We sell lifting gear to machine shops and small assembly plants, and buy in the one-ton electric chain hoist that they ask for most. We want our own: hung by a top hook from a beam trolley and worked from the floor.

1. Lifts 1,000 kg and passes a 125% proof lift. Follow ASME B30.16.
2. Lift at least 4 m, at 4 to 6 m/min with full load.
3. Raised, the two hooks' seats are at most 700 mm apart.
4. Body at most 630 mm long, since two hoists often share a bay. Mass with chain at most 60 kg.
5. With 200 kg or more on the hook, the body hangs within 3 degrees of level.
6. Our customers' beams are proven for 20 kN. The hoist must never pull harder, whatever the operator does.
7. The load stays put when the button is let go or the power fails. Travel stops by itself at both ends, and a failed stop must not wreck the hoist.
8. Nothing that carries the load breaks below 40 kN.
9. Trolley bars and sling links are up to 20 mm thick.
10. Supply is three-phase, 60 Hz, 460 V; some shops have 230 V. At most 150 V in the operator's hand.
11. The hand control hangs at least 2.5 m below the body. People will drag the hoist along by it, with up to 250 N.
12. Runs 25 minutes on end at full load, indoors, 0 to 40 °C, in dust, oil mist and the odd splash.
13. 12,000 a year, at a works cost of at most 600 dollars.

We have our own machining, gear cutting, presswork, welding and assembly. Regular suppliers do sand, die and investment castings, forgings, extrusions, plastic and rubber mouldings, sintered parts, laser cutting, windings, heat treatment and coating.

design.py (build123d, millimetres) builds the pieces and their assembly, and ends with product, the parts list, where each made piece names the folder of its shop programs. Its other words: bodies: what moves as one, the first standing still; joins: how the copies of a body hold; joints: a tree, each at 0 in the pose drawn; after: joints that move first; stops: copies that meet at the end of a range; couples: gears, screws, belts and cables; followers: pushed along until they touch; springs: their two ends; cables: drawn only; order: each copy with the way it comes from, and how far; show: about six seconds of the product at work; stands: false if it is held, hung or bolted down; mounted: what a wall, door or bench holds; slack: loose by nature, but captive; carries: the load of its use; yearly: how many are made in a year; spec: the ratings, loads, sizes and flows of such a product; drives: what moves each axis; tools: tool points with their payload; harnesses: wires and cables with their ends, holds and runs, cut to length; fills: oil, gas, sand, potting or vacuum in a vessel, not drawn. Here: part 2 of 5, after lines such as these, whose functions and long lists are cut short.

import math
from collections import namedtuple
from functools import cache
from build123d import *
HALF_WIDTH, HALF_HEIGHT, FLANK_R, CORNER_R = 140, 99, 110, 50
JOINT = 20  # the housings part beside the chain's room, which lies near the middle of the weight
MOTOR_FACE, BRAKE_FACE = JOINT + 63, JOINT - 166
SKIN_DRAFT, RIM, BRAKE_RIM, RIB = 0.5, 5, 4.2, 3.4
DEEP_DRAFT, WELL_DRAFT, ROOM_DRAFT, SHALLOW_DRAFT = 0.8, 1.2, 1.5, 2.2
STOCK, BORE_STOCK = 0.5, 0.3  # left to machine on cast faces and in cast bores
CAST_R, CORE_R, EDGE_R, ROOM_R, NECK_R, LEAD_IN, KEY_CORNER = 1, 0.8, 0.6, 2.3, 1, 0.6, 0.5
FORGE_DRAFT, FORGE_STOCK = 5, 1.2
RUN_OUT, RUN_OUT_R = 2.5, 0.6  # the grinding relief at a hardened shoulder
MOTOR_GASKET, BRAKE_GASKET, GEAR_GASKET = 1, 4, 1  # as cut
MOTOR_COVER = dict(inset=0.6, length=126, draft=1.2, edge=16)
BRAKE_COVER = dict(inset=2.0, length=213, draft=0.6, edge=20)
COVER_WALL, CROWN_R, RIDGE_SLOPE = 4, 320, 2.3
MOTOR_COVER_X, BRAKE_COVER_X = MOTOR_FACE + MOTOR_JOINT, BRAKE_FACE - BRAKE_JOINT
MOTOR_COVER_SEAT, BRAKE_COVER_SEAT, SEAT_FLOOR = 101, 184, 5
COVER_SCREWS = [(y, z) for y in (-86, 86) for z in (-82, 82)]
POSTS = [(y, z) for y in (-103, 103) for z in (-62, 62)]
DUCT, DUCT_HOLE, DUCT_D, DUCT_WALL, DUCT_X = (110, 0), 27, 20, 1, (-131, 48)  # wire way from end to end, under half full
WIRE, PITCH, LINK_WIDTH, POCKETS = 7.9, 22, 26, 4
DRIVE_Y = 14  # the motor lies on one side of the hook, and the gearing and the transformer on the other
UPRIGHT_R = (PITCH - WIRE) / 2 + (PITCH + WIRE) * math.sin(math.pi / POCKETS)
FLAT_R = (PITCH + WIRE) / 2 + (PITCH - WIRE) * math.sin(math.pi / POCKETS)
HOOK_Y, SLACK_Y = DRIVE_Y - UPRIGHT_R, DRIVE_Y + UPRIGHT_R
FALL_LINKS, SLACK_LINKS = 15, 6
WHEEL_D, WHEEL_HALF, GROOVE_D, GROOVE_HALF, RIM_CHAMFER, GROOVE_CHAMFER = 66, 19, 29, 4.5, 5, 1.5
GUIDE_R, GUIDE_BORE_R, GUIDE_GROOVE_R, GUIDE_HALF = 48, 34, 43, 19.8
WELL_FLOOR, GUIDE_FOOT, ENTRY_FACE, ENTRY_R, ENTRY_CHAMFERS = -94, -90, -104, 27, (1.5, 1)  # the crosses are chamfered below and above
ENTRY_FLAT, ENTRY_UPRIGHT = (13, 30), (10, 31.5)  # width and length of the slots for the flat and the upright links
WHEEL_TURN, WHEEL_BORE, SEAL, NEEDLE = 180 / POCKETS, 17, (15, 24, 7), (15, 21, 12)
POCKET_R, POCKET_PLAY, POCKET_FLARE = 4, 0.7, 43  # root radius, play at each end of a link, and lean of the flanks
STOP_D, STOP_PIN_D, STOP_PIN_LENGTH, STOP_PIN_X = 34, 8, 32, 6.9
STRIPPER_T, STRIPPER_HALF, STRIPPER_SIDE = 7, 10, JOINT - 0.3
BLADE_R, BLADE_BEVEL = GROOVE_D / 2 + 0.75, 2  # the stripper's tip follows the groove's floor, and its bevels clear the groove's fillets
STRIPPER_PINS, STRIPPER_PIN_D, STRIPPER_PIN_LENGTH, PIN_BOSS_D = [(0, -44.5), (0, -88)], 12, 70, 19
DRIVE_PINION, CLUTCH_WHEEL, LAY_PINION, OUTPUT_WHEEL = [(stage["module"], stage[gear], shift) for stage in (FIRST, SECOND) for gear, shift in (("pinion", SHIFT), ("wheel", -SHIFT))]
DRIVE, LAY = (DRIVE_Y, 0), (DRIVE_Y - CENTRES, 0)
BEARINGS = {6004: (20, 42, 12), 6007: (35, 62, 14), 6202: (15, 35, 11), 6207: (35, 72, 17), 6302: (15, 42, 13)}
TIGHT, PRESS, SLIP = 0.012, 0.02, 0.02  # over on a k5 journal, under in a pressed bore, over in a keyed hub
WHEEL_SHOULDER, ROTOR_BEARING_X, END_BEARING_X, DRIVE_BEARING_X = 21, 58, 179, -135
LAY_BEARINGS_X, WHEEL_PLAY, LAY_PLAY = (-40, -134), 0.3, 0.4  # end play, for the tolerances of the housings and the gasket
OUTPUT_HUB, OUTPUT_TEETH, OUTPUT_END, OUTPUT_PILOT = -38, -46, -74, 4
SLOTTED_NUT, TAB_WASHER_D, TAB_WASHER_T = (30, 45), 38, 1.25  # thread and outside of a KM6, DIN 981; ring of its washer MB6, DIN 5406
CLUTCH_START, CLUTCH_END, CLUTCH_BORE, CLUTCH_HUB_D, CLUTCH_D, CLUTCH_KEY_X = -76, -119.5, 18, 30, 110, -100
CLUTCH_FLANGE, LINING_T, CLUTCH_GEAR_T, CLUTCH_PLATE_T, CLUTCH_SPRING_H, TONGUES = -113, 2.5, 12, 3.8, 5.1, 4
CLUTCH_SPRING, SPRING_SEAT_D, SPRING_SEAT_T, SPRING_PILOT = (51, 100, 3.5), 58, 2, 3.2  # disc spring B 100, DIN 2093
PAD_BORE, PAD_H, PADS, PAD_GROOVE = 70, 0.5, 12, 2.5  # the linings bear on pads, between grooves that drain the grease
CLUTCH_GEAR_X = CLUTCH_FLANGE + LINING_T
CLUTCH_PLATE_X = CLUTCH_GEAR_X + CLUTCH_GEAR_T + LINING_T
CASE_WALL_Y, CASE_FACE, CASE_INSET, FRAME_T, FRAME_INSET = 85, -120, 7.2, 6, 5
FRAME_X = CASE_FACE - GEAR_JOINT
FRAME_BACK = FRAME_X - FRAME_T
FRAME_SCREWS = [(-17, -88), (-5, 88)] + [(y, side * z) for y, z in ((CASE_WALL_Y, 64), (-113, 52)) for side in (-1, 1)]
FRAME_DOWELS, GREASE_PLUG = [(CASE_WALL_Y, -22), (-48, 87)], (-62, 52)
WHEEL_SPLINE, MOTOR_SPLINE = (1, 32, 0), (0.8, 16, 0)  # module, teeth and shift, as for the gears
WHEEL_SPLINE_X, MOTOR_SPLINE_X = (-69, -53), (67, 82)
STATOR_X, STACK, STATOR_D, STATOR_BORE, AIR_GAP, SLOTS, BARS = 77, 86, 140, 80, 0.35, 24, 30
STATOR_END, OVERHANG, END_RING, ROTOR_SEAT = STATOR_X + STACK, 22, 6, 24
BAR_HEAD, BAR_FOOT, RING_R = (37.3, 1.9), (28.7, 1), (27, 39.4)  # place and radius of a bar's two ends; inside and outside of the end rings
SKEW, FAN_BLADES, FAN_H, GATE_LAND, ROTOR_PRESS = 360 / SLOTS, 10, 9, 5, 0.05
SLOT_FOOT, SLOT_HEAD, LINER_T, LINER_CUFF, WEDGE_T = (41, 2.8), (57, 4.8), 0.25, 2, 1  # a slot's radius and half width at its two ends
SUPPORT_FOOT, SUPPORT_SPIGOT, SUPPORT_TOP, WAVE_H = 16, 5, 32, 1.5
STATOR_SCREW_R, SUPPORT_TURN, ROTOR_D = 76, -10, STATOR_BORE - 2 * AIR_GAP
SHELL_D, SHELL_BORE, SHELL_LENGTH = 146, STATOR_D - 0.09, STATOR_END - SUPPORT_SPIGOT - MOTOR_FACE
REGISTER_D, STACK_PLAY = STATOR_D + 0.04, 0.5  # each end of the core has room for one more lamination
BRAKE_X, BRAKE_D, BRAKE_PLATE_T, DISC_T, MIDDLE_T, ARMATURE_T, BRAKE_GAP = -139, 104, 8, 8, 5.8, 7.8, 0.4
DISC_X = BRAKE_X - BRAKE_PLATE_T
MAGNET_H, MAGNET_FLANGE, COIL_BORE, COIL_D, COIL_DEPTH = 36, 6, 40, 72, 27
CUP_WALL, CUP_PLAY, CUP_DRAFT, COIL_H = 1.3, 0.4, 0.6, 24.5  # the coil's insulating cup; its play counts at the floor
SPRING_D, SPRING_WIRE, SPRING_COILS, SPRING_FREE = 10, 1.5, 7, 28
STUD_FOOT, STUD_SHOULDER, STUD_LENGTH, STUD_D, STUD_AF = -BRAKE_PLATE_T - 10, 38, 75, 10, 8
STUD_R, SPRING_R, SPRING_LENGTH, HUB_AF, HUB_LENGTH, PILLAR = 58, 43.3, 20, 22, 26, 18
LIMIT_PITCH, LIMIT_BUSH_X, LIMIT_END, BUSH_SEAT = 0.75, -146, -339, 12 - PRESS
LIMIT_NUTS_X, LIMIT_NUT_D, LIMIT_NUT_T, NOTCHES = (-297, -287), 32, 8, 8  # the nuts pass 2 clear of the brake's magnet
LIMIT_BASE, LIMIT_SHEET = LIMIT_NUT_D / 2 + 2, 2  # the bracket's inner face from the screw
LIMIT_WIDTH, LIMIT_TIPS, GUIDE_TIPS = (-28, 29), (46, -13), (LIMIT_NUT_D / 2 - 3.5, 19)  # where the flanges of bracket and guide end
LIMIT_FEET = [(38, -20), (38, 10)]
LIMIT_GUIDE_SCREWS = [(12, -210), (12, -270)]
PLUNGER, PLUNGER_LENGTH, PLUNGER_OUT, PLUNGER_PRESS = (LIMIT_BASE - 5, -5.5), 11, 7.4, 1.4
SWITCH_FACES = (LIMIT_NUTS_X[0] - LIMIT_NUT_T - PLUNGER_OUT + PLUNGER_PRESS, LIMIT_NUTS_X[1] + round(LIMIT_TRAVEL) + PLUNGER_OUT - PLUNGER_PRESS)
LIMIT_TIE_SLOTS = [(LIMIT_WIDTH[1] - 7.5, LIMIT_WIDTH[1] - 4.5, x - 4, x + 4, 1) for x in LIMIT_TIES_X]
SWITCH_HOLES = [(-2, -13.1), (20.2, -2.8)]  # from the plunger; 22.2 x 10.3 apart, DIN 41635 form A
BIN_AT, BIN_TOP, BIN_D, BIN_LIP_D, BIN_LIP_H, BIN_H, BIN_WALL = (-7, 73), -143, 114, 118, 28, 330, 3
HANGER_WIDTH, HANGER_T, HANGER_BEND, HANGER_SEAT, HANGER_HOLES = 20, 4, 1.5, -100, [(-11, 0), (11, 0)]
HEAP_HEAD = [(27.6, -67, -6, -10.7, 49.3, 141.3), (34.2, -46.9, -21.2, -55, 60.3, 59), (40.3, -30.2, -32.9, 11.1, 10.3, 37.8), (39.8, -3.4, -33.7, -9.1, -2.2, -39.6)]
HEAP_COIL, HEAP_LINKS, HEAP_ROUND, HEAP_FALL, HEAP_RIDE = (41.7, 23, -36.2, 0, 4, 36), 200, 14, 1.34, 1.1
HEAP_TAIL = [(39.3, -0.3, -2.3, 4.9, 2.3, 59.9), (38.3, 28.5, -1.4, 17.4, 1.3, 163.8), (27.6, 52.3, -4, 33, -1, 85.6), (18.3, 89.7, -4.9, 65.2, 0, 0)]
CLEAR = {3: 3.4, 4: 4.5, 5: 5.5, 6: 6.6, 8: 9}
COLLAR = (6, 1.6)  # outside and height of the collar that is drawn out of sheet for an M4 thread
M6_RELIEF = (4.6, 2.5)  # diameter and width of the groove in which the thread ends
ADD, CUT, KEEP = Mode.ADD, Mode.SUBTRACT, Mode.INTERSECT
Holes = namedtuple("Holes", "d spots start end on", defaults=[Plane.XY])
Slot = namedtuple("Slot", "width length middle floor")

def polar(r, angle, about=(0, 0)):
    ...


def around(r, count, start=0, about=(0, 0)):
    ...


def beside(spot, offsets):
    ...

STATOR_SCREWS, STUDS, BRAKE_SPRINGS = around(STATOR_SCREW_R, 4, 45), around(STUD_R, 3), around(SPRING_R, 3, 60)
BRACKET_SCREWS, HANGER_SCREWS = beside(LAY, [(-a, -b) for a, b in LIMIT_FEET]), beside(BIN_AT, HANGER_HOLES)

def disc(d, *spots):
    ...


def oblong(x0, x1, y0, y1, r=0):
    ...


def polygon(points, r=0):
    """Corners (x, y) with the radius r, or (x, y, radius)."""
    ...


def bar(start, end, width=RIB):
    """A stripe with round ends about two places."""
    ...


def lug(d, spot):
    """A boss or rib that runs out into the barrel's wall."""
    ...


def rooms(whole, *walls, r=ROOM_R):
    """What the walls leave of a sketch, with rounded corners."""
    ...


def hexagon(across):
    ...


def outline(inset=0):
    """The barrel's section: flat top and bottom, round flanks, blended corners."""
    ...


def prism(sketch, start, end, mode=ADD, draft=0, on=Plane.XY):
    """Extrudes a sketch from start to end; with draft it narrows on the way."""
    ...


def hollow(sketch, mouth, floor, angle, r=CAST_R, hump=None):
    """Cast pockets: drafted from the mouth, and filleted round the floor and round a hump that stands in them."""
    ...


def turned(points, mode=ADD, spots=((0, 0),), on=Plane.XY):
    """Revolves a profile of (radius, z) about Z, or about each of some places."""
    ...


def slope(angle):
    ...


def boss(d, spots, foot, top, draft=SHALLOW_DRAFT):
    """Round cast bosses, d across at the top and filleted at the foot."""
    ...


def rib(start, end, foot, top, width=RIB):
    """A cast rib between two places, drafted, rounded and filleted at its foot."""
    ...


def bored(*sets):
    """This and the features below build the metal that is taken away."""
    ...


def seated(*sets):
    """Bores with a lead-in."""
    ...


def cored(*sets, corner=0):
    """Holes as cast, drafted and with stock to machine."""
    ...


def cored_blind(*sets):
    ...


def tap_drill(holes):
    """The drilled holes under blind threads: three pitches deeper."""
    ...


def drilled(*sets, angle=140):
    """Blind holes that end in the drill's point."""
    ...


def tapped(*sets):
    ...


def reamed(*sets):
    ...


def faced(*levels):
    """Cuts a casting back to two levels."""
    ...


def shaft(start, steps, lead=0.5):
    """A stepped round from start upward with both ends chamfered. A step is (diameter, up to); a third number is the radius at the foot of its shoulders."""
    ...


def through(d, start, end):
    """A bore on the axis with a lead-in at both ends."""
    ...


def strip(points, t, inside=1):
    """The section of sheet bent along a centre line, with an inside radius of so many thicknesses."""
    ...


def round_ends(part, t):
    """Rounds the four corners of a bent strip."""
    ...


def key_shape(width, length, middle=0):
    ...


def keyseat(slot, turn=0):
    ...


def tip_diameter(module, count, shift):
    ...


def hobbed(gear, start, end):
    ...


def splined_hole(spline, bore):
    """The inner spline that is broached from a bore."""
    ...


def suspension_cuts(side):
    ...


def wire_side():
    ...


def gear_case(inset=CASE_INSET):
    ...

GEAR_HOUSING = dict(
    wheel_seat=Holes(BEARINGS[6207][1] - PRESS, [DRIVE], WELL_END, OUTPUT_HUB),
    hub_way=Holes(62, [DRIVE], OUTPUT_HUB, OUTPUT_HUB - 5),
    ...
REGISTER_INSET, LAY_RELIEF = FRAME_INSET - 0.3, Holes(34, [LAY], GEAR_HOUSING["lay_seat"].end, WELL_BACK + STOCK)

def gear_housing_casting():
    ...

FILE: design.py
def make_gear_housing():
    holes = GEAR_HOUSING
    with BuildPart() as part:
        add(gear_housing_casting())
        faced(JOINT, BRAKE_FACE)
        with BuildPart(mode=CUT):
            prism(outline(REGISTER_INSET), CASE_FACE, BRAKE_FACE)
            prism(oblong(BRAKE_FACE, JOINT, 0, HALF_WIDTH), HANGER_SEAT, HANGER_SEAT - 5, on=Plane.ZX)
            suspension_cuts(-1)
            seated(holes["wheel_seat"], holes["lay_seat"])
            bored(holes["hub_way"], holes["frame_shanks"], holes["hanger_screws"])
            reamed(holes["dowels"], holes["frame_dowels"], holes["stripper_pins"])
            tapped(holes["ties"], holes["frame_screws"])
    return part.part


# Seats for bearings 6202 and 6302 (ISO 15, H7), for the limit screw's bush and for an M10 x 1 plug
BACK_FRAME = dict(
    drive_seat=Holes(BEARINGS[6202][1], [DRIVE], BRAKE_X, DRIVE_BEARING_X + BEARINGS[6202][2]),
    shaft_way=Holes(29, [DRIVE], DRIVE_BEARING_X + BEARINGS[6202][2], FRAME_X + 1),
    lay_seat=Holes(BEARINGS[6302][1], [LAY], FRAME_X, LAY_BEARINGS_X[1]),
    bush=Holes(BUSH_SEAT, [LAY], LAY_BEARINGS_X[1] - 1, LIMIT_BUSH_X - 1),
    screws=Holes(CLEAR[6], FRAME_SCREWS, FRAME_X, FRAME_BACK),
    dowels=Holes(8.05, FRAME_DOWELS, FRAME_X, FRAME_BACK),
    studs=Holes(6, beside(DRIVE, STUDS) + POSTS, BRAKE_X, BRAKE_X + 12),
    feet=Holes(6, BRACKET_SCREWS, BRAKE_X, BRAKE_X + 12),
    plug=Holes(10, [GREASE_PLUG], BRAKE_X, FRAME_X),
)


def back_frame_casting():
    holes, top = BACK_FRAME, BRAKE_X - STOCK
    with BuildPart() as part:
        prism(outline(FRAME_INSET), FRAME_X + STOCK, FRAME_BACK, draft=SHALLOW_DRAFT)
        boss(43, [DRIVE], FRAME_BACK, top)
        boss(50, [LAY], FRAME_BACK, BRAKE_X + 0.5)
        boss(21, [LAY], BRAKE_X + 0.5, LIMIT_BUSH_X - STOCK)
        for name in ("studs", "feet", "plug"):
            boss(holes[name].d + 7, holes[name].spots, FRAME_BACK, top)
        for angle, reach in ((180, 50), (0, STUD_R), (120, STUD_R), (240, STUD_R)):
            rib(polar(20, angle, DRIVE), polar(reach, angle, DRIVE), FRAME_BACK, BRAKE_X + 3)
        for spot in (*holes["feet"].spots, GREASE_PLUG):
            rib(LAY, spot, FRAME_BACK, BRAKE_X + 3)
        with BuildPart(mode=CUT):
            cored_blind(holes["drive_seat"], holes["lay_seat"])
            cored(holes["shaft_way"], holes["bush"], holes["plug"]._replace(d=9, end=FRAME_X + 2 * STOCK))
            cored(*[holes[name]._replace(d=tap_drill(holes[name]).d) for name in ("studs", "feet")])
            add(hollow(disc(32, LAY), LAY_BEARINGS_X[1] + 1, holes["bush"].start, 10, 0.8))
            prism(disc(DUCT_HOLE, DUCT), FRAME_BACK, FRAME_X + STOCK, draft=4)
    return part.part


def make_back_frame():
    """Lid of the gear case, inside the barrel; it carries the brake and the limits"""
    holes = BACK_FRAME
    with BuildPart() as part:
        add(back_frame_casting())
        faced(FRAME_X, LIMIT_BUSH_X)
        prism(outline() - disc(30, LAY), BRAKE_X, LIMIT_BUSH_X, CUT)
        with BuildPart(mode=CUT):
            seated(holes["drive_seat"], holes["lay_seat"])
            bored(*[holes[name] for name in ("shaft_way", "bush", "screws", "dowels", "plug")])
            tapped(holes["studs"], holes["feet"])
    return part.part


def cover_body(inset, length, draft, edge):
    """A drafted length of barrel whose end is crowned from top to bottom and falls away from an upright ridge."""
    with BuildPart() as part:
        prism(outline(inset), 0, length + 1, draft=draft)
        for side in (-1, 1):
            with Locations(Pos(0, 0, length) * Rot(0, side * RIDGE_SLOPE, 0) * Pos(0, 0, -CROWN_R) * Rot(0, 90, 0)):
                Cylinder(CROWN_R, 3 * HALF_WIDTH, mode=KEEP)
        fillet([e for e in part.edges() if e.bounding_box().min.Z > length / 2 and abs(e.center().X) > 1], edge)
    return part.part


def cover(inset, length, draft, edge, screws, seat, rim):
    ribs = [(Rot(0, 0, turn), HALF_HEIGHT if turn % 180 else HALF_WIDTH) for turn in range(0, 360, 90)]
    with BuildPart() as room:
        add(cover_body(inset + COVER_WALL, length - COVER_WALL, draft + 0.1, edge - COVER_WALL))
        add([hollow(lug(21, spot), length, seat - SEAT_FLOOR, SHALLOW_DRAFT, 2) for spot in screws], mode=CUT)
        fillet(room.edges(Select.NEW), CAST_R)
        prism(Sketch([oblong(reach - 13, reach + 5, -3.2, 3.2, 2.8).moved(turn) for turn, reach in ribs]), length, -1, CUT, SKIN_DRAFT)
        fillet([edge for edge in room.edges(Select.NEW) if edge.center().Z > 1], 1)
    with BuildPart() as part:
        add(cover_body(inset, length, draft, edge))
        add(room.part, mode=CUT)
        # Each rib ends in a tab that centres the cover in the housing
        prism(Sketch([oblong(reach - 10, reach - rim - 0.4, -1.2, 1.2).moved(turn) for turn, reach in ribs]), 0, -6, draft=SHALLOW_DRAFT)
        prism(disc(7.4, *screws), seat, seat - SEAT_FLOOR, CUT, 4.5)
        add(hollow(disc(13.5, *screws), length, seat, SHALLOW_DRAFT, 0.6), mode=CUT)
    return part.part


def make_motor_cover():
    return cover(**MOTOR_COVER, screws=COVER_SCREWS, seat=MOTOR_COVER_SEAT, rim=RIM)


def make_brake_cover():
    return cover(**BRAKE_COVER, screws=POSTS, seat=BRAKE_COVER_SEAT, rim=BRAKE_RIM)


def make_motor_gasket():
    with BuildPart() as part:
        prism(outline(0.5), 0, MOTOR_GASKET)
        prism(rooms(outline(RIM), disc(14, *COVER_SCREWS)), 0, MOTOR_GASKET, CUT)
        prism(disc(CLEAR[6], *COVER_SCREWS), 0, MOTOR_GASKET, CUT)
    return part.part


def make_brake_gasket():
    with BuildPart() as part:
        prism(outline(1), 0, BRAKE_GASKET)
        prism(outline(RIM + 0.3), 0, BRAKE_GASKET, CUT)
    return part.part


def make_gear_gasket():
    with BuildPart() as part:
        prism(rooms(outline(REGISTER_INSET + 0.1), wire_side().moved(Pos(10.5, 0))), 0, GEAR_GASKET)
        prism(gear_case(CASE_INSET + 2), 0, GEAR_GASKET, CUT)
        prism(disc(CLEAR[6], *FRAME_SCREWS) + disc(8.2, *FRAME_DOWELS), 0, GEAR_GASKET, CUT)
    return part.part


POST_LENGTH = BRAKE_X - (BRAKE_COVER_X - BRAKE_COVER_SEAT + SEAT_FLOOR)
POST_AF, POST_STUD, POST_THREAD = 10, 11, Holes(6, [(0, 0)], POST_LENGTH, POST_LENGTH - 14)


def make_cover_post():
    """Set in the back frame with thread lock; it takes a screw of the brake cover. M6 at both ends"""
    neck, width = M6_RELIEF
    with BuildPart() as part:
        prism(hexagon(POST_AF), 0, POST_LENGTH)
        shaft(-POST_STUD, [(6, -width), (neck, 1)], 0.8)
        with BuildPart(mode=CUT):
            tapped(POST_THREAD)
    return part.part


# Liftwheel and chain

WHEEL_START, WHEEL_END, WHEEL_JOURNAL, WHEEL_COLLAR = OUTPUT_END - 10, WHEEL_SHOULDER + BEARINGS[6007][2], BEARINGS[6007][0] + TIGHT, 42
# Thread for the gear's nut, the spline with a neck for the hob, k5 journals with grinding reliefs, and the wheel
LIFTWHEEL = (WHEEL_START, [(SLOTTED_NUT[0], OUTPUT_END), (27.8, WHEEL_SPLINE_X[0], NECK_R), (tip_diameter(*WHEEL_SPLINE), WHEEL_SPLINE_X[1]), (27.4, OUTPUT_HUB - OUTPUT_PILOT, NECK_R),
                           (WHEEL_JOURNAL, -WHEEL_SHOULDER - RUN_OUT), (34.4, -WHEEL_SHOULDER, RUN_OUT_R), (WHEEL_COLLAR, -WHEEL_HALF, 1.5), (WHEEL_D, -GROOVE_HALF), (GROOVE_D, GROOVE_HALF, 3),
                           (WHEEL_D, WHEEL_HALF), (WHEEL_COLLAR, WHEEL_SHOULDER, 1.5), (34.4, WHEEL_SHOULDER + RUN_OUT, RUN_OUT_R), (WHEEL_JOURNAL, WHEEL_END)])
# A pocket's root follows the bends of a flat link, which so bears along its shoulders, well under the rim.
LINK_BEND, LINK_STRAIGHT = (LINK_WIDTH - WIRE) / 2, (PITCH + 2 * WIRE - LINK_WIDTH) / 2
POCKET_FLOOR = FLAT_R - WIRE / 2
WASHER_SLOT = Slot(5.2, 25, WHEEL_START, 12.4)  # takes the tongue of a tab washer MB6, DIN 5406
WHEEL_SEAL = Holes(SEAL[1], [(0, 0)], WHEEL_END, WHEEL_END - SEAL[2])
NEEDLE_SEAT = Holes(NEEDLE[1] - 1.5 * PRESS, [(0, 0)], WHEEL_START, WHEEL_START + NEEDLE[2] + 2)  # needle bearing HK1512, ISO 3245; R6 for the thin wall


def pocket_plan(r):
    """The line that runs at r round the middles of a pocket's two ends."""
    return bar(*around(LINK_STRAIGHT + POCKET_PLAY, 2, 90), 2 * r)


def make_liftwheel():
    """Four formed pockets and a groove for 7.9 x 22 chain; the drive shaft runs through it on a needle bearing"""
    rim = WHEEL_D / 2
    with BuildPart() as pocket:
        prism(pocket_plan(LINK_BEND + POCKET_R * slope(45 - POCKET_FLARE / 2)), POCKET_FLOOR, rim + 1, on=Plane.ZX)
        draft(pocket.faces().filter_by(Plane.ZX, reverse=True), Plane.ZX.offset(POCKET_FLOOR), -POCKET_FLARE)
        fillet(pocket.edges().group_by(Axis.Y)[0], POCKET_R)
    with BuildPart() as part:
        shaft(*LIFTWHEEL)
        for half, size in ((WHEEL_HALF, RIM_CHAMFER), (GROOVE_HALF, GROOVE_CHAMFER)):
            chamfer([edge for edge in part.edges().filter_by(GeomType.CIRCLE) if math.isclose(edge.radius, rim) and math.isclose(abs(edge.arc_center.Z), half)], size)
        with PolarLocations(0, POCKETS, WHEEL_TURN):
            add(pocket.part, mode=CUT)
        keyseat(WASHER_SLOT, WHEEL_TURN)
        hobbed(WHEEL_SPLINE, *WHEEL_SPLINE_X)
        prism(disc(WHEEL_BORE), WHEEL_START, WHEEL_END, CUT)
        for holes in (WHEEL_SEAL, NEEDLE_SEAT):
            with BuildPart(mode=CUT) as seat:
                seated(holes)
                fillet(seat.edges().filter_by_position(Axis.Z, holes.end - 0.01, holes.end + 0.01), KEY_CORNER)
    return part.part


def make_chain_guide():
    """Keeps the chain in the pockets over half a turn"""
    side = [(GUIDE_GROOVE_R, 5, 3), (GUIDE_BORE_R, 5, 1.5), (GUIDE_BORE_R, GUIDE_HALF, 1), (GUIDE_BORE_R + 4.5, GUIDE_HALF, 1), (GUIDE_BORE_R + 5, 10, 2),
            (GUIDE_R - 4.5, 10, 2), (GUIDE_R - 4, GUIDE_HALF, 1), (GUIDE_R, GUIDE_HALF, 1.2)]
    section = Plane.XZ * polygon(side + [(r, -z, corner) for r, z, corner in side[::-1]])
    with BuildPart() as part:
        revolve(section, Axis.Z, 180)
        for turn in (0, 180):
            extrude(section.moved(Rot(0, 0, turn)), -GUIDE_FOOT, dir=(0, -1, 0))
        prism(polygon([(x, y) for way in (1, -1) for x, y in ((way * (GUIDE_BORE_R + 2), GUIDE_FOOT), (way * (GUIDE_BORE_R - 1), GUIDE_FOOT + 12))[::way]]), -GUIDE_HALF, GUIDE_HALF, CUT)
    return part.part


STRIPPER_HOLES = Holes(STRIPPER_PIN_D + 0.2, STRIPPER_PINS, STRIPPER_SIDE, -STRIPPER_SIDE)


def entry_crosses(grow=0):
    """They square the links up before these reach the wheel."""
    flat, upright = (key_shape(width + 2 * grow, length + 2 * grow) for width, length in (ENTRY_FLAT, ENTRY_UPRIGHT))
    cross = rooms(flat + upright.moved(Rot(0, 0, 90)), r=2.5 - grow)
    return Sketch([cross.face().moved(Pos(spot)) for spot in around(ENTRY_R, 2, 90)])


def stripper_casting():
    """The lower pin's hole is cored. The upper boss is cast solid, so that it feeds the blade on both sides."""
    half, reach, (upper, lower) = STRIPPER_HALF, GUIDE_R - 0.3, STRIPPER_PINS
    with BuildPart() as foot:
        prism(oblong(-STRIPPER_SIDE, STRIPPER_SIDE, -reach, reach, 2) - entry_crosses(), ENTRY_FACE, GUIDE_FOOT, on=Plane.ZX)
        for end, size in zip((0, -1), ENTRY_CHAMFERS):
            chamfer([edge for wire in foot.faces().sort_by(Axis.Y)[end].inner_wires() for edge in wire.edges()], size)
    saddle = rooms(bar(lower, (0, GUIDE_FOOT - 3), 2 * half) + oblong(-2 * half, 2 * half, ENTRY_FACE, GUIDE_FOOT), r=1.5)
    with BuildPart() as part:
        prism(saddle + disc(2 * half, upper), -STRIPPER_SIDE, STRIPPER_SIDE)
        prism(rooms(oblong(-half, half, ENTRY_FACE, 0), disc(2 * BLADE_R), r=1.2), -STRIPPER_T / 2, STRIPPER_T / 2)
        for side in (-1, 1):
            turned([(0, 0), (BLADE_R + BLADE_BEVEL - STRIPPER_T / 2, 0), (BLADE_R + BLADE_BEVEL, side * STRIPPER_T / 2), (0, side * STRIPPER_T / 2)], CUT)
        with BuildPart():
            for side in (-1, 1):
                turned([(0, 0), (half + 2, 0), (half + 2, side * STRIPPER_T / 2), (half, side * STRIPPER_T / 2, 1.5), (half, side * STRIPPER_T), (0, side * STRIPPER_T)], spots=STRIPPER_PINS)
            prism(oblong(-half, half, lower[1], 0), -STRIPPER_SIDE, STRIPPER_SIDE, KEEP)
        split(bisect_by=Plane.ZX.offset(GUIDE_FOOT))
        prism(entry_crosses(ENTRY_CHAMFERS[1]), GUIDE_FOOT, 0, CUT, on=Plane.ZX)
        add(foot.part)
        prism(disc(STRIPPER_HOLES.d - 2 * STOCK, lower), -STRIPPER_SIDE, STRIPPER_SIDE, CUT)
    return part.part


def make_stripper():
    """Its blade runs in the liftwheel's groove and peels the links out. Its foot is the chain's entry and stands 5 below the housings, so that the hook block
    and the chain stop land on steel. Two pins take the 15.7 kN at which the clutch slips into both housings"""
    with BuildPart() as part:
        add(stripper_casting())
        with BuildPart(mode=CUT):
            bored(STRIPPER_HOLES)
    return part.part


@cache
def link(sides=0):
    """One link, long along X and flat in XY; its wire is round, or has so many sides."""
    wire = polygon(around(WIRE / 2, sides)) if sides else disc(WIRE)
    with BuildPart() as part:
        for side in (-1, 1):
            section = Plane.YZ.offset(side * LINK_STRAIGHT) * wire.moved(Pos(-side * LINK_BEND, 0))
            revolve(section, Axis((side * LINK_STRAIGHT, 0, 0), (0, 0, 1)), 180)
            extrude(section, 2 * LINK_STRAIGHT, dir=(-side, 0, 0))
    return part.part.solid()


def hanging(y, count):
    """Links that hang under the wheel's side, by turns flat to it and upright."""
    return [Pos(0, y, -k * PITCH) * Rot(0, 90, 0) * Rot(90 * k, 0, 0) for k in range(1, count + 1)]


def heap():
    """The slack turns out of its fall and coils down the container's wall; its end lies in the middle of the floor."""
    r, start, top, turn, dip, roll = HEAP_COIL
    *coil, (_, end, foot, *_) = [(r, start + 360 * k / HEAP_ROUND, top - HEAP_FALL * k + HEAP_RIDE * (k % 2), turn, dip, roll * (-1) ** k) for k in range(HEAP_LINKS + 1)]
    tail = [(r, end + angle, foot + z, *pose) for r, angle, z, *pose in HEAP_TAIL]
    return [Pos(*polar(r, angle, BIN_AT), BIN_TOP + z) * Rot(0, 0, angle + 90 + turn) * Rot(0, dip, 0) * Rot(roll, 0, 0) for r, angle, z, turn, dip, roll in HEAP_HEAD + coil + tail]


def make_chain_fall():
    return Compound([link().moved(place) for place in hanging(0, FALL_LINKS)])


def make_chain_slack():
    wrap = [Pos(0, DRIVE_Y, 0) * Rot(180 * k / POCKETS - 90, 0, 0) * Pos(0, 0, (UPRIGHT_R, FLAT_R)[k % 2]) * Rot(0, 0, 90) * Rot(90 * (k + 1), 0, 0) for k in range(POCKETS + 1)]
    return Compound([link().moved(place) for place in wrap + hanging(SLACK_Y, SLACK_LINKS)])


def make_chain_store():
    buried = range(HEAP_ROUND, HEAP_LINKS + len(HEAP_HEAD))
    return Compound([link(12 * (k in buried)).moved(place) for k, place in enumerate(heap())])


STOP_START, STOP_END, STOP_SLOT = -1, 25, (19.5, 8.5)  # the slot's floor and width
STOP_SIDE = [(STOP_D - 2, STOP_START), (STOP_D, STOP_START + 1), (STOP_D, STOP_END - 8), (STOP_D - 14, STOP_END)]


def make_chain_stop():
    """A round fork, pinned through the last link. It is too large to pass the entry, and its cone leads it into the container"""
    floor, gap = STOP_SLOT
    with BuildPart() as part:
        turned([(0, STOP_START), *[(d / 2, x) for d, x in STOP_SIDE], (0, STOP_END)], on=Plane.YZ)
        prism(oblong(STOP_START, floor, -STOP_D, STOP_D), -gap / 2, gap / 2, CUT)
        prism(disc(STOP_PIN_D, (STOP_PIN_X, 0)), -STOP_D, STOP_D, CUT)
    return part.part


# Gearing and overload clutch

OUTPUT_HUB_D, OUTPUT_BORE = 46, 30.4
OUTPUT_GEAR = (OUTPUT_END, [(tip_diameter(*OUTPUT_WHEEL), OUTPUT_TEETH), (OUTPUT_HUB_D, OUTPUT_HUB, 2)])
OUTPUT_SEAT = Holes(WHEEL_JOURNAL + SLIP, [(0, 0)], OUTPUT_HUB, OUTPUT_HUB - OUTPUT_PILOT - 6)  # centres the gear on the liftwheel's journal


def dishes():
    """The forged hollows in the output gear's faces."""
    for face, way in ((OUTPUT_END, 1), (OUTPUT_TEETH, -1)):
        turned([(27, face - way * 2), (32, face + way * 2, 3), (47, face + way * 2, 3), (52, face - way * 2)], CUT)


def make_output_gear():
    with BuildPart() as part:
        shaft(*OUTPUT_GEAR)
        dishes()
        through(OUTPUT_BORE, OUTPUT_END, OUTPUT_HUB)
        with BuildPart(mode=CUT):
            seated(OUTPUT_SEAT)
        prism(splined_hole(WHEEL_SPLINE, OUTPUT_BORE), OUTPUT_END, OUTPUT_HUB, CUT)
        hobbed(OUTPUT_WHEEL, OUTPUT_END, OUTPUT_TEETH)
    return part.part


LAY_TEETH = (CLUTCH_START, OUTPUT_TEETH + 2 + NECK_R)
CLUTCH_KEY, TANG = Slot(6, 32, CLUTCH_KEY_X, CLUTCH_BORE / 2 - 3.5), (4, 6)  # width and depth of the slot that drives the limit screw

INTERMEDIATE_SHAFT = (LAY_BEARINGS_X[1], [(15 + TIGHT, CLUTCH_END - RUN_OUT), (14.4, CLUTCH_END, RUN_OUT_R), (CLUTCH_BORE, CLUTCH_START - RUN_OUT), (17.4, CLUTCH_START, RUN_OUT_R),
                                          (tip_diameter(*LAY_PINION), LAY_TEETH[1] - NECK_R), (18.4, LAY_BEARINGS_X[0], NECK_R), (14.4, LAY_BEARINGS_X[0] + RUN_OUT, RUN_OUT_R),
                                          (15 + TIGHT, LAY_BEARINGS_X[0] + BEARINGS[6302][2])])


def make_intermediate_shaft():
    start = LAY_BEARINGS_X[1]
    with BuildPart() as part:
        shaft(*INTERMEDIATE_SHAFT)
        hobbed(LAY_PINION, *LAY_TEETH)
        keyseat(CLUTCH_KEY)
        prism(oblong(-TANG[0] / 2, TANG[0] / 2, start - 1, start + TANG[1], KEY_CORNER), -8, 8, CUT, on=Plane.YZ)
    return part.part


CLUTCH_JOURNAL = CLUTCH_HUB_D - 0.03  # ground to f7, for the gear's bush
CLUTCH_THREAD, CLUTCH_KEYWAY = (1.5, CLUTCH_PLATE_X + CLUTCH_PLATE_T + 1, CLUTCH_START), CLUTCH_BORE / 2 + 2.8
CLUTCH_HUB = (CLUTCH_END, [(CLUTCH_D, CLUTCH_FLANGE), (CLUTCH_JOURNAL, CLUTCH_THREAD[1]), (CLUTCH_HUB_D, CLUTCH_START)])
TAB_SLOT = Slot(6, 49, CLUTCH_START, 12)  # one for each tongue of the pressure plate; one also takes that of a tab washer MB6, DIN 5406
TONGUE_TURN = -180 / TONGUES  # from the keyway, which so lies between two slots


def clutch_keyway():
    """For a parallel key 6 x 6, DIN 6885."""
    return oblong(-CLUTCH_KEY.width / 2, CLUTCH_KEY.width / 2, 0, CLUTCH_KEYWAY)


def make_clutch_hub():
    with BuildPart() as part:
        shaft(*CLUTCH_HUB, 1)
        through(CLUTCH_BORE + SLIP, CLUTCH_END, CLUTCH_START)
        prism(clutch_keyway(), CLUTCH_END, CLUTCH_START, CUT)
        for k in range(TONGUES):
            keyseat(TAB_SLOT, TONGUE_TURN + 360 * k / TONGUES)
    return part.part


CLUTCH_BUSH = (CLUTCH_HUB_D + 0.06, 35, 10)  # the gear slips round the hub on it
CLUTCH_GEAR_BORE = CLUTCH_BUSH[1] - 2 * PRESS


def make_clutch_gear():
    with BuildPart() as part:
        prism(disc(tip_diameter(*CLUTCH_WHEEL)), 0, CLUTCH_GEAR_T)
        through(CLUTCH_GEAR_BORE, 0, CLUTCH_GEAR_T)
        hobbed(CLUTCH_WHEEL, 0, CLUTCH_GEAR_T)
    return part.part


def make_clutch_lining():
    pads = rooms(disc(CLUTCH_D - 1), disc(PAD_BORE), *[bar((0, 0), spot, PAD_GROOVE) for spot in around(CLUTCH_D, PADS)], r=1)
    with BuildPart() as part:
        prism(disc(CLUTCH_D) - disc(CLUTCH_HUB_D + 0.5), PAD_H, LINING_T - PAD_H)
        prism(pads, PAD_H, 0, draft=30)
        prism(pads, LINING_T - PAD_H, LINING_T, draft=30)
    return part.part


TONGUE_HALF, TONGUE_BORE = TAB_SLOT.width / 2 - 0.05, 2 * TAB_SLOT.floor + 1.4


def between_tongues():
    """What is broached out of the pressure plate's bore."""
    tongues = [oblong(TONGUE_BORE / 2 - 2, CLUTCH_HUB_D, -TONGUE_HALF, TONGUE_HALF).moved(Rot(0, 0, 360 * k / TONGUES)) for k in range(TONGUES)]
    return rooms(disc(CLUTCH_HUB_D + 1.4), *tongues, r=0.8)


def make_clutch_plate():
    with BuildPart() as part:
        add(make_ring(TONGUE_BORE, CLUTCH_D, CLUTCH_PLATE_T))
        prism(between_tongues(), 0, CLUTCH_PLATE_T, CUT)
    return part.part


def make_clutch_spring():
    """The nut is set on the bench until the linings slip at 79 N m, 160% of the rated load. At a friction of 0.1 that takes 8.7 kN, 1.2 of the spring's 2.8 of travel;
    at 2.1 it gives 13.1 kN, which is the same torque at a friction of 0.067."""
    bore, outside, t = CLUTCH_SPRING
    with BuildPart() as part:
        turned([(outside / 2, 0), (outside / 2, t), (bore / 2, CLUTCH_SPRING_H), (bore / 2, CLUTCH_SPRING_H - t)])
    return part.part


SPRING_SEAT, SPRING_SEAT_BORE = (-SPRING_PILOT, [(CLUTCH_SPRING[0] - 0.6, 0), (SPRING_SEAT_D, SPRING_SEAT_T)]), CLUTCH_HUB_D + 0.2


def make_spring_seat():
    """Centres the disc spring, and takes the nut's thrust out to its inner edge."""
    with BuildPart() as part:
        shaft(*SPRING_SEAT)
        prism(disc(SPRING_SEAT_BORE), -SPRING_PILOT, SPRING_SEAT_T, CUT)
    return part.part


HUB_END, HUB_BORE, DRIVE_BAR = DISC_X - HUB_LENGTH, 12, 16
HUB_KEY = Slot(4, 20, DISC_X - HUB_LENGTH / 2, HUB_BORE / 2 - 2.5)
TRACK_ENDS, CONE_D, CONE_ANGLE = (DISC_X, WHEEL_END + 5), 13, 20  # the seals' lead-in, DIN 3760
DRIVE_TEETH = (CLUTCH_GEAR_X - 1, CLUTCH_GEAR_X + CLUTCH_GEAR_T + 1)
DRIVE_HOBBED = [(DRIVE_PINION, DRIVE_TEETH[0] - NECK_R, DRIVE_TEETH[1] + NECK_R), (MOTOR_SPLINE, MOTOR_SPLINE_X[0] - NECK_R, MOTOR_SPLINE_X[1])]


def drive_steps():
    """Seat of the brake's hub, a seal's track, a journal between circlips (DIN 471), the pinion between necks for the hob,
    the track of the needle bearing and the other seal, and the rotor's spline."""
    back, front = DRIVE_BEARING_X, DRIVE_BEARING_X + BEARINGS[6202][2]
    return HUB_END - 4, [(HUB_BORE, HUB_END - 1.1), (11.5, HUB_END), (HUB_BORE, TRACK_ENDS[0] - 1.1), (11.5, TRACK_ENDS[0]), (SEAL[0], back - 1.1), (14.3, back), (15 + TIGHT, front),
                         (14.3, front + 1.1), (14.8, front + 3), (10, DRIVE_TEETH[0], NECK_R), (tip_diameter(*DRIVE_PINION), DRIVE_TEETH[1]), (10, DRIVE_TEETH[1] + 12, NECK_R),
                         (SEAL[0], TRACK_ENDS[1]), (10.5, MOTOR_SPLINE_X[0], NECK_R), (tip_diameter(*MOTOR_SPLINE), MOTOR_SPLINE_X[1])]


def seal_cone(end, way):
    """Diameter and level of both ends of the cone over which a lip slides onto its track."""
    return [(CONE_D, end), (DRIVE_BAR, end + way * (DRIVE_BAR - CONE_D) / 2 / slope(CONE_ANGLE))]


def make_drive_shaft():
    with BuildPart() as part:
        shaft(*drive_steps())
        for end, way in zip(TRACK_ENDS, (1, -1)):
            turned([*[(d / 2, z) for d, z in seal_cone(end, way)], (DRIVE_BAR / 2, end)], CUT)
        for teeth in DRIVE_HOBBED:
            hobbed(*teeth)
        keyseat(HUB_KEY)
    return part.part


# Four-pole cage motor

SLOT_ANGLE = math.degrees(math.atan2(SLOT_HEAD[1] - SLOT_FOOT[1], SLOT_HEAD[0] - SLOT_FOOT[0]))
SLOT_CORNER, WINDING_R = 1.5, (42.5, 62)


def slot(inset=0, foot=0):
    """A stator slot, less an inset on its flanks and head, and less a height at its foot."""
    low, high = SLOT_FOOT[0] + foot, SLOT_HEAD[0] - inset
    narrow, wide = (SLOT_FOOT[1] + (r - SLOT_FOOT[0]) * slope(SLOT_ANGLE) - inset / math.cos(math.radians(SLOT_ANGLE)) for r in (low, high))
    return polygon([(low, -narrow), (high, -wide, SLOT_CORNER - inset), (high, wide, SLOT_CORNER - inset), (low, narrow)])


def make_stator_core(stock=0):
    with BuildPart() as part:
        with BuildSketch():
            Circle(STATOR_D / 2 + stock)
            Circle(STATOR_BORE / 2, mode=CUT)
            with PolarLocations(0, SLOTS):
                add(slot(), mode=CUT)
                add(oblong(STATOR_BORE / 2 - 1, SLOT_FOOT[0] + 1, -1.2, 1.2), mode=CUT)
        extrude(amount=STACK)
    return part.part


def make_stator_shell():
    """Shrunk onto the core. The stator screws clamp its faced ends, which keep the bearings square and at their distance."""
    with BuildPart() as part:
        prism(disc(SHELL_D), 0, SHELL_LENGTH)
        through(SHELL_BORE, 0, SHELL_LENGTH)
    return part.part


def make_slot_liner():
    with BuildPart() as part:
        prism(slot(0, WEDGE_T), -LINER_CUFF, STACK + LINER_CUFF)
        prism(slot(LINER_T), -LINER_CUFF, STACK + LINER_CUFF, CUT)
    return part.part


def make_slot_wedge():
    with BuildPart() as part:
        prism(oblong(SLOT_FOOT[0], SLOT_FOOT[0] + WEDGE_T, -SLOT_FOOT[1], SLOT_FOOT[1]), -LINER_CUFF, STACK + LINER_CUFF)
    return part.part


def make_stator_winding():
    with BuildPart() as part:
        for z in (-OVERHANG, STACK + LINER_CUFF):
            revolve(Plane.XZ * oblong(*WINDING_R, z, z + OVERHANG - LINER_CUFF, 5), Axis.Z)
        with BuildSketch(Plane.XY.offset(-8)):
            with PolarLocations(0, SLOTS):
                add(slot(LINER_T, WEDGE_T))
        extrude(amount=STACK + 16)
    return part.part


def make_thermostat():
    with BuildPart() as part:
        prism(oblong(-3.5, 3.5, -9, 9, 2), 0, 3.5)
    return part.part


def rotor_bars():
    """Drop-shaped, between parallel teeth 4 wide that carry 1.5 T; each lamination is turned a little against the last."""
    head, foot = ([polar(r, side * (90 + 180 / BARS), (x, 0)) for side in (-1, 1)] for x, r in (BAR_HEAD, BAR_FOOT))
    with BuildSketch(mode=Mode.PRIVATE) as section:
        with BuildLine():
            ThreePointArc(head[0], (sum(BAR_HEAD), 0), head[1])
            ThreePointArc(foot[0], (BAR_FOOT[0] - BAR_FOOT[1], 0), foot[1])
            for ends in zip(head, foot):
                Line(*ends)
        make_face()
    skewed = Solid.extrude_linear_with_rotation(section.face(), (0, 0, 0), (0, 0, STACK), SKEW)
    return [skewed.moved(Rot(0, 0, 360 * k / BARS)) for k in range(BARS)]


def make_rotor_core(stock=0):
    with BuildPart() as part:
        add(make_ring(ROTOR_SEAT - 2 * stock, ROTOR_D + 2 * stock, STACK))
        add(rotor_bars(), mode=CUT)
    return part.part


def make_rotor_cage():
    """Bars, end rings and fan blades, cast in one round the core."""
    inner, outer = RING_R
    with BuildSketch() as blades:
        with PolarLocations((inner + outer) / 2, FAN_BLADES):
            SlotOverall(8.5, 3)
    with BuildPart() as part:
        for face, way in ((0, -1), (STACK, 1)):
            top = face + way * END_RING
            turned([(inner, face), (outer, face), (outer - 0.5, top), (inner + 0.5, top)])
            prism(blades.sketch, top, top + way * FAN_H, draft=4)
            fillet(part.edges().filter_by_position(Axis.Z, top - 0.01, top + 0.01).filter_by(lambda edge: edge.length < outer - inner), EDGE_R)
        prism(oblong(-GATE_LAND, GATE_LAND, BAR_HEAD[0], outer), 0, -GATE_LAND)
        add(rotor_bars())
    return part.part


ROTOR_SHOULDER = ROTOR_BEARING_X + BEARINGS[6004][2]
ROTOR_SHAFT = (ROTOR_BEARING_X, [(20 + TIGHT, ROTOR_SHOULDER - 2), (19.4, ROTOR_SHOULDER), (26, STATOR_X), (23.4, STATOR_X + 2), (ROTOR_SEAT + ROTOR_PRESS, STATOR_END - 3),
                                 (ROTOR_SEAT - 0.2, STATOR_END), (20, END_BEARING_X, NECK_R), (14.4, END_BEARING_X + 2), (15 + TIGHT, END_BEARING_X + BEARINGS[6202][2])])
SOCKET_MOUTH = Holes(15, [(0, 0)], ROTOR_BEARING_X, MOTOR_SPLINE_X[0] - 1)
SOCKET_PILOT, SOCKET_END = Holes(12.1, [(0, 0)], ROTOR_BEARING_X, MOTOR_SPLINE_X[1] + 6), MOTOR_SPLINE_X[1] + 2


def make_rotor_shaft():
    with BuildPart() as part:
        shaft(*ROTOR_SHAFT)
        with BuildPart(mode=CUT):
            drilled(SOCKET_MOUTH, SOCKET_PILOT)
        prism(splined_hole(MOTOR_SPLINE, SOCKET_PILOT.d), SOCKET_MOUTH.end, SOCKET_END, CUT)
    return part.part


SUPPORT_HUB = END_BEARING_X - STATOR_END
MOTOR_SUPPORT = dict(
    stator_seat=Holes(REGISTER_D, [(0, 0)], -SUPPORT_SPIGOT, STACK_PLAY),
    rotor_seat=Holes(BEARINGS[6202][1], [(0, 0)], SUPPORT_HUB, SUPPORT_HUB + BEARINGS[6202][2] + WAVE_H),  # ISO 15, H7
    screws=Holes(CLEAR[5], STATOR_SCREWS, -SUPPORT_SPIGOT, SUPPORT_FOOT),
)


def support_windows():
    return hollow(Sketch([oblong(11, 105, 11, 105, 23).moved(Rot(0, 0, turn)) for turn in range(0, 360, 90)]), SUPPORT_TOP, SUPPORT_FOOT, 3)


def motor_support_casting():
    foot, ceiling = -SUPPORT_SPIGOT - STOCK, SUPPORT_TOP - 5
    with BuildPart() as part:
        turned([(68.3, foot), (74.8, foot), (73, SUPPORT_TOP, 7), (0, SUPPORT_TOP), (0, ceiling), (67.1, ceiling, 2.5)])
        add(support_windows(), mode=CUT)
        prism(disc(12.5, *STATOR_SCREWS), foot, SUPPORT_FOOT, draft=ROOM_DRAFT)
        boss(42, [(0, 0)], ceiling, SUPPORT_HUB)
        with BuildPart(mode=CUT):
            cored_blind(MOTOR_SUPPORT["rotor_seat"])
            cored(MOTOR_SUPPORT["stator_seat"], MOTOR_SUPPORT["screws"]._replace(end=SUPPORT_FOOT + STOCK))
            prism(disc(26), ceiling, SUPPORT_TOP, draft=5)
    return part.part


def make_motor_support():
    """A deep ring on the stator's end, which its four screws (set at 4 N m) cannot twist, and four arms that carry the outer bearing."""
    with BuildPart() as part:
        add(motor_support_casting())
        faced(-SUPPORT_SPIGOT, SUPPORT_TOP)
        with BuildPart(mode=CUT):
            seated(MOTOR_SUPPORT["stator_seat"], MOTOR_SUPPORT["rotor_seat"])
            bored(MOTOR_SUPPORT["screws"])
    return part.part


# Spring-set disc brake

def lobed():
    """A round with a lobe for each stud."""
    return rooms(disc(BRAKE_D + 2) + [bar((0, 0), spot, 18) for spot in STUDS], r=4)


FORK_HALF, FORK_TIP, FORK_R, FORK_TURNS, FORKED_BORE = STUD_D / 2 + 0.15, STUD_R + 9, 4, (0, 120, 240), HUB_AF + 8


def forked_plate(t, stock=0):
    """Three forks slide on the studs."""
    def thrice(sketch):
        return [sketch.moved(Rot(0, 0, turn)) for turn in FORK_TURNS]

    half = FORK_HALF - stock
    with BuildPart() as part:
        prism(rooms(disc(BRAKE_D) + thrice(oblong(0, FORK_TIP, -17, 17)), *thrice(oblong(STUD_R - half, 2 * STUD_R, -half, half)), r=FORK_R), 0, -t)
        prism(disc(FORKED_BORE), 0, -t, CUT)
    return part.part


BRAKE_SPIGOT = (BEARINGS[6202][1] - 0.05, DRIVE_BEARING_X - BRAKE_X)
PLATE_BORES, PLATE_RELIEF = [(29, 1), (SEAL[1], 1 - SEAL[2]), (17, -BRAKE_PLATE_T)], (32, 0.5 - BRAKE_PLATE_T)  # diameter and floor


def make_brake_plate():
    """The fixed friction face; its spigot holds the drive shaft's bearing and seal."""
    with BuildPart() as part:
        prism(lobed(), -BRAKE_PLATE_T - FORGE_STOCK, 0, draft=FORGE_DRAFT)
        faced(0, -BRAKE_PLATE_T)
        shaft(-1, [BRAKE_SPIGOT])
        for d, floor in PLATE_BORES:
            prism(disc(d), BRAKE_SPIGOT[1], floor, CUT)
        prism(disc(PLATE_RELIEF[0]), -BRAKE_PLATE_T, PLATE_RELIEF[1], CUT)
        prism(disc(CLEAR[6], *STUDS), 0, -BRAKE_PLATE_T, CUT)
    return part.part


def hub_bore(stock=0):
    return disc(HUB_BORE + SLIP - 2 * stock) + oblong(-HUB_KEY.width / 2, HUB_KEY.width / 2, 0, HUB_BORE / 2 + 1.8)


def make_brake_hub():
    with BuildPart() as part:
        prism(rooms(hexagon(HUB_AF), r=1) - hub_bore(), 0, -HUB_LENGTH)
    return part.part


def make_brake_disc():
    r = BRAKE_D / 2 - 2
    with BuildPart() as part:
        turned([(0, -1), (31, -1), (32, 0), (r, 0), (r - 0.2, -DISC_T), (32, -DISC_T), (31, 1 - DISC_T), (0, 1 - DISC_T)])
        prism(hexagon(HUB_AF + 0.4), -1, 1 - DISC_T, CUT, 1)
    return part.part


def make_middle_plate():
    return forked_plate(MIDDLE_T)


def make_brake_armature():
    return forked_plate(ARMATURE_T)


MAGNET = dict(
    bore=Holes(22, [(0, 0)], 0, -MAGNET_H),
    springs=Holes(SPRING_D + 1, BRAKE_SPRINGS, 0, BRAKE_GAP - SPRING_LENGTH),
    leads=Holes(8, [(0, -28)], -COIL_DEPTH, -MAGNET_H),
    seats=Holes(14, STUDS, 0, MAGNET_FLANGE - MAGNET_H),
    studs=Holes(CLEAR[6], STUDS, MAGNET_FLANGE - MAGNET_H, -MAGNET_H),
)


def magnet_forging():
    foot, flange, r = -MAGNET_H - FORGE_STOCK, MAGNET["seats"].end + FORGE_STOCK, BRAKE_D / 2
    with BuildPart() as part:
        prism(lobed(), foot, flange, draft=FORGE_DRAFT)
        turned([(0, foot), (r + 2, foot), (r - 1.4, FORGE_STOCK, 2), (0, FORGE_STOCK)])
    return part.part


def make_brake_magnet():
    with BuildPart() as part:
        add(magnet_forging())
        faced(0, -MAGNET_H)
        prism(disc(COIL_D) - disc(COIL_BORE), 0, -COIL_DEPTH, CUT)
        with BuildPart(mode=CUT):
            bored(*MAGNET.values())
    return part.part


CUP_H = COIL_DEPTH - 1


def cup_section(wall):
    inner, outer, lean = COIL_BORE / 2 + CUP_PLAY + wall, COIL_D / 2 - CUP_PLAY - wall, (CUP_H - wall) * slope(CUP_DRAFT)
    return [(inner - lean, CUP_H), (inner, wall, EDGE_R + CUP_WALL - wall), (outer, wall, EDGE_R + CUP_WALL - wall), (outer + lean, CUP_H)]


def make_coil_cup():
    """Keeps the coil off the floor and both walls of the magnet's groove; its sleeve takes the leads through the magnet's back."""
    d, spots, start, end, _ = MAGNET["leads"]
    with BuildPart() as part:
        turned(cup_section(0))
        prism(disc(d - 1.2, *spots), 0, end - start, draft=CUP_DRAFT)
        fillet(part.edges().filter_by_position(Axis.Z, 0, 0).sort_by(SortBy.LENGTH)[0], KEY_CORNER)
        turned(cup_section(CUP_WALL), CUT)
        prism(disc(d - 1.2 - 2 * CUP_WALL, *spots), CUP_WALL, end - start, CUT, CUP_DRAFT)
    return part.part


def make_brake_coil():
    inset = CUP_PLAY + CUP_WALL + 0.1
    with BuildPart() as part:
        revolve(Plane.XZ * oblong(COIL_BORE / 2 + inset, COIL_D / 2 - inset, CUP_WALL, CUP_WALL + COIL_H, EDGE_R), Axis.Z)
    return part.part


def make_brake_spring():
    """96 N as fitted; three give 14 N m on the four friction faces, 3.2 times the rated load."""
    return make_ring(SPRING_D - 2 * SPRING_WIRE, SPRING_D, SPRING_LENGTH)


STUD_BLANK, STUD_HEXAGON = 5.35, (STUD_SHOULDER - 5, STUD_SHOULDER)
STUD_THREADS = [(STUD_FOOT, -1.5), (STUD_SHOULDER + 1.5, STUD_LENGTH)]


def make_brake_stud():
    """Its shoulder clamps the brake plate and guides the armature; nuts on its M6 end set the gap."""
    with BuildPart() as part:
        shaft(STUD_FOOT, [(6, STUD_THREADS[0][1]), (STUD_BLANK, 0), (STUD_D, STUD_HEXAGON[0]), (STUD_BLANK, STUD_THREADS[1][0]), (6, STUD_LENGTH)], 0.8)
        prism(hexagon(STUD_AF), *STUD_HEXAGON)
    return part.part


# Travel limits, about the limit screw's axis

SWITCH_PLACES = [Pos(*PLUNGER, SWITCH_FACES[0]), Pos(*PLUNGER, SWITCH_FACES[1]) * Rot(0, 180, 0)]
SWITCH_SCREWS = [tuple((place * Pos(0, *hole)).position)[1:] for place in SWITCH_PLACES for hole in SWITCH_HOLES]
LIMIT_THREAD, LIMIT_JOURNAL = (LIMIT_END + 2.4, LIMIT_BUSH_X - 2.1), 7.96
LIMIT_TANG = (TANG[0] - 0.1, LAY_BEARINGS_X[1] - 1, LAY_BEARINGS_X[1] + TANG[1] - 1)
LIMIT_SCREW = (LIMIT_END - 8, [(LIMIT_JOURNAL, LIMIT_THREAD[0]), (10, LIMIT_THREAD[1]), (LIMIT_JOURNAL, LIMIT_TANG[2])])


def make_limit_screw():
    with BuildPart() as part:
        shaft(*LIMIT_SCREW)
        for side in (-1, 1):
            prism(oblong(-5, 5, side * LIMIT_TANG[0] / 2, side * 5), *LIMIT_TANG[1:], CUT)
    return part.part


def notched():
    half, r = LIMIT_SHEET / 2 + 0.25, LIMIT_NUT_D / 2
    return rooms(disc(LIMIT_NUT_D), *[oblong(r - 4, r + 4, -half, half).moved(Rot(0, 0, 360 * k / NOTCHES)) for k in range(NOTCHES)], r=0.4)


def make_limit_nut():
    with BuildPart() as part:
        prism(notched() - disc(10), 0, -LIMIT_NUT_T)
    return part.part


LIMIT_GUIDE_X = (SWITCH_FACES[0] + 1, SWITCH_FACES[1] - 1)
GUIDE_WINDOW = (-1.5, 3.5, LIMIT_GUIDE_X[0] - 1, LIMIT_GUIDE_X[1] + 1, 1)


def make_limit_bracket():
    half = LIMIT_SHEET / 2
    base, outside = LIMIT_BASE + half, LIMIT_BASE + LIMIT_SHEET
    with BuildPart() as part:
        prism(strip([(BRAKE_X - half, LIMIT_TIPS[0]), (BRAKE_X - half, base), (LIMIT_END - half, base), (LIMIT_END - half, LIMIT_TIPS[1])], LIMIT_SHEET), *LIMIT_WIDTH, on=Plane.ZX)
        round_ends(part, LIMIT_SHEET)
        prism(disc(CLEAR[6], *LIMIT_FEET), BRAKE_X, BRAKE_X - LIMIT_SHEET, CUT)
        prism(disc(BUSH_SEAT), LIMIT_END, LIMIT_END - LIMIT_SHEET, CUT)
        prism(Sketch([oblong(*window) for window in (GUIDE_WINDOW, *LIMIT_TIE_SLOTS)]), LIMIT_BASE, outside, CUT, on=Plane.YZ)
        prism(disc(COLLAR[0], *LIMIT_GUIDE_SCREWS), LIMIT_BASE, LIMIT_BASE - COLLAR[1], on=Plane.YZ)
        prism(disc(4, *LIMIT_GUIDE_SCREWS), LIMIT_BASE - COLLAR[1], outside, CUT, on=Plane.YZ)
        prism(disc(CLEAR[3], *SWITCH_SCREWS), LIMIT_BASE, outside, CUT, on=Plane.YZ)
    return part.part


def make_limit_guide():
    """Its blade reaches through the bracket into a notch of each nut."""
    foot = LIMIT_BASE + 1.5 * LIMIT_SHEET
    with BuildPart() as part:
        prism(strip([(GUIDE_TIPS[0], 0), (foot, 0), (foot, GUIDE_TIPS[1])], LIMIT_SHEET), *LIMIT_GUIDE_X)
        round_ends(part, LIMIT_SHEET)
        prism(disc(CLEAR[4], *LIMIT_GUIDE_SCREWS), LIMIT_BASE, foot + LIMIT_SHEET, CUT, on=Plane.YZ)
    return part.part
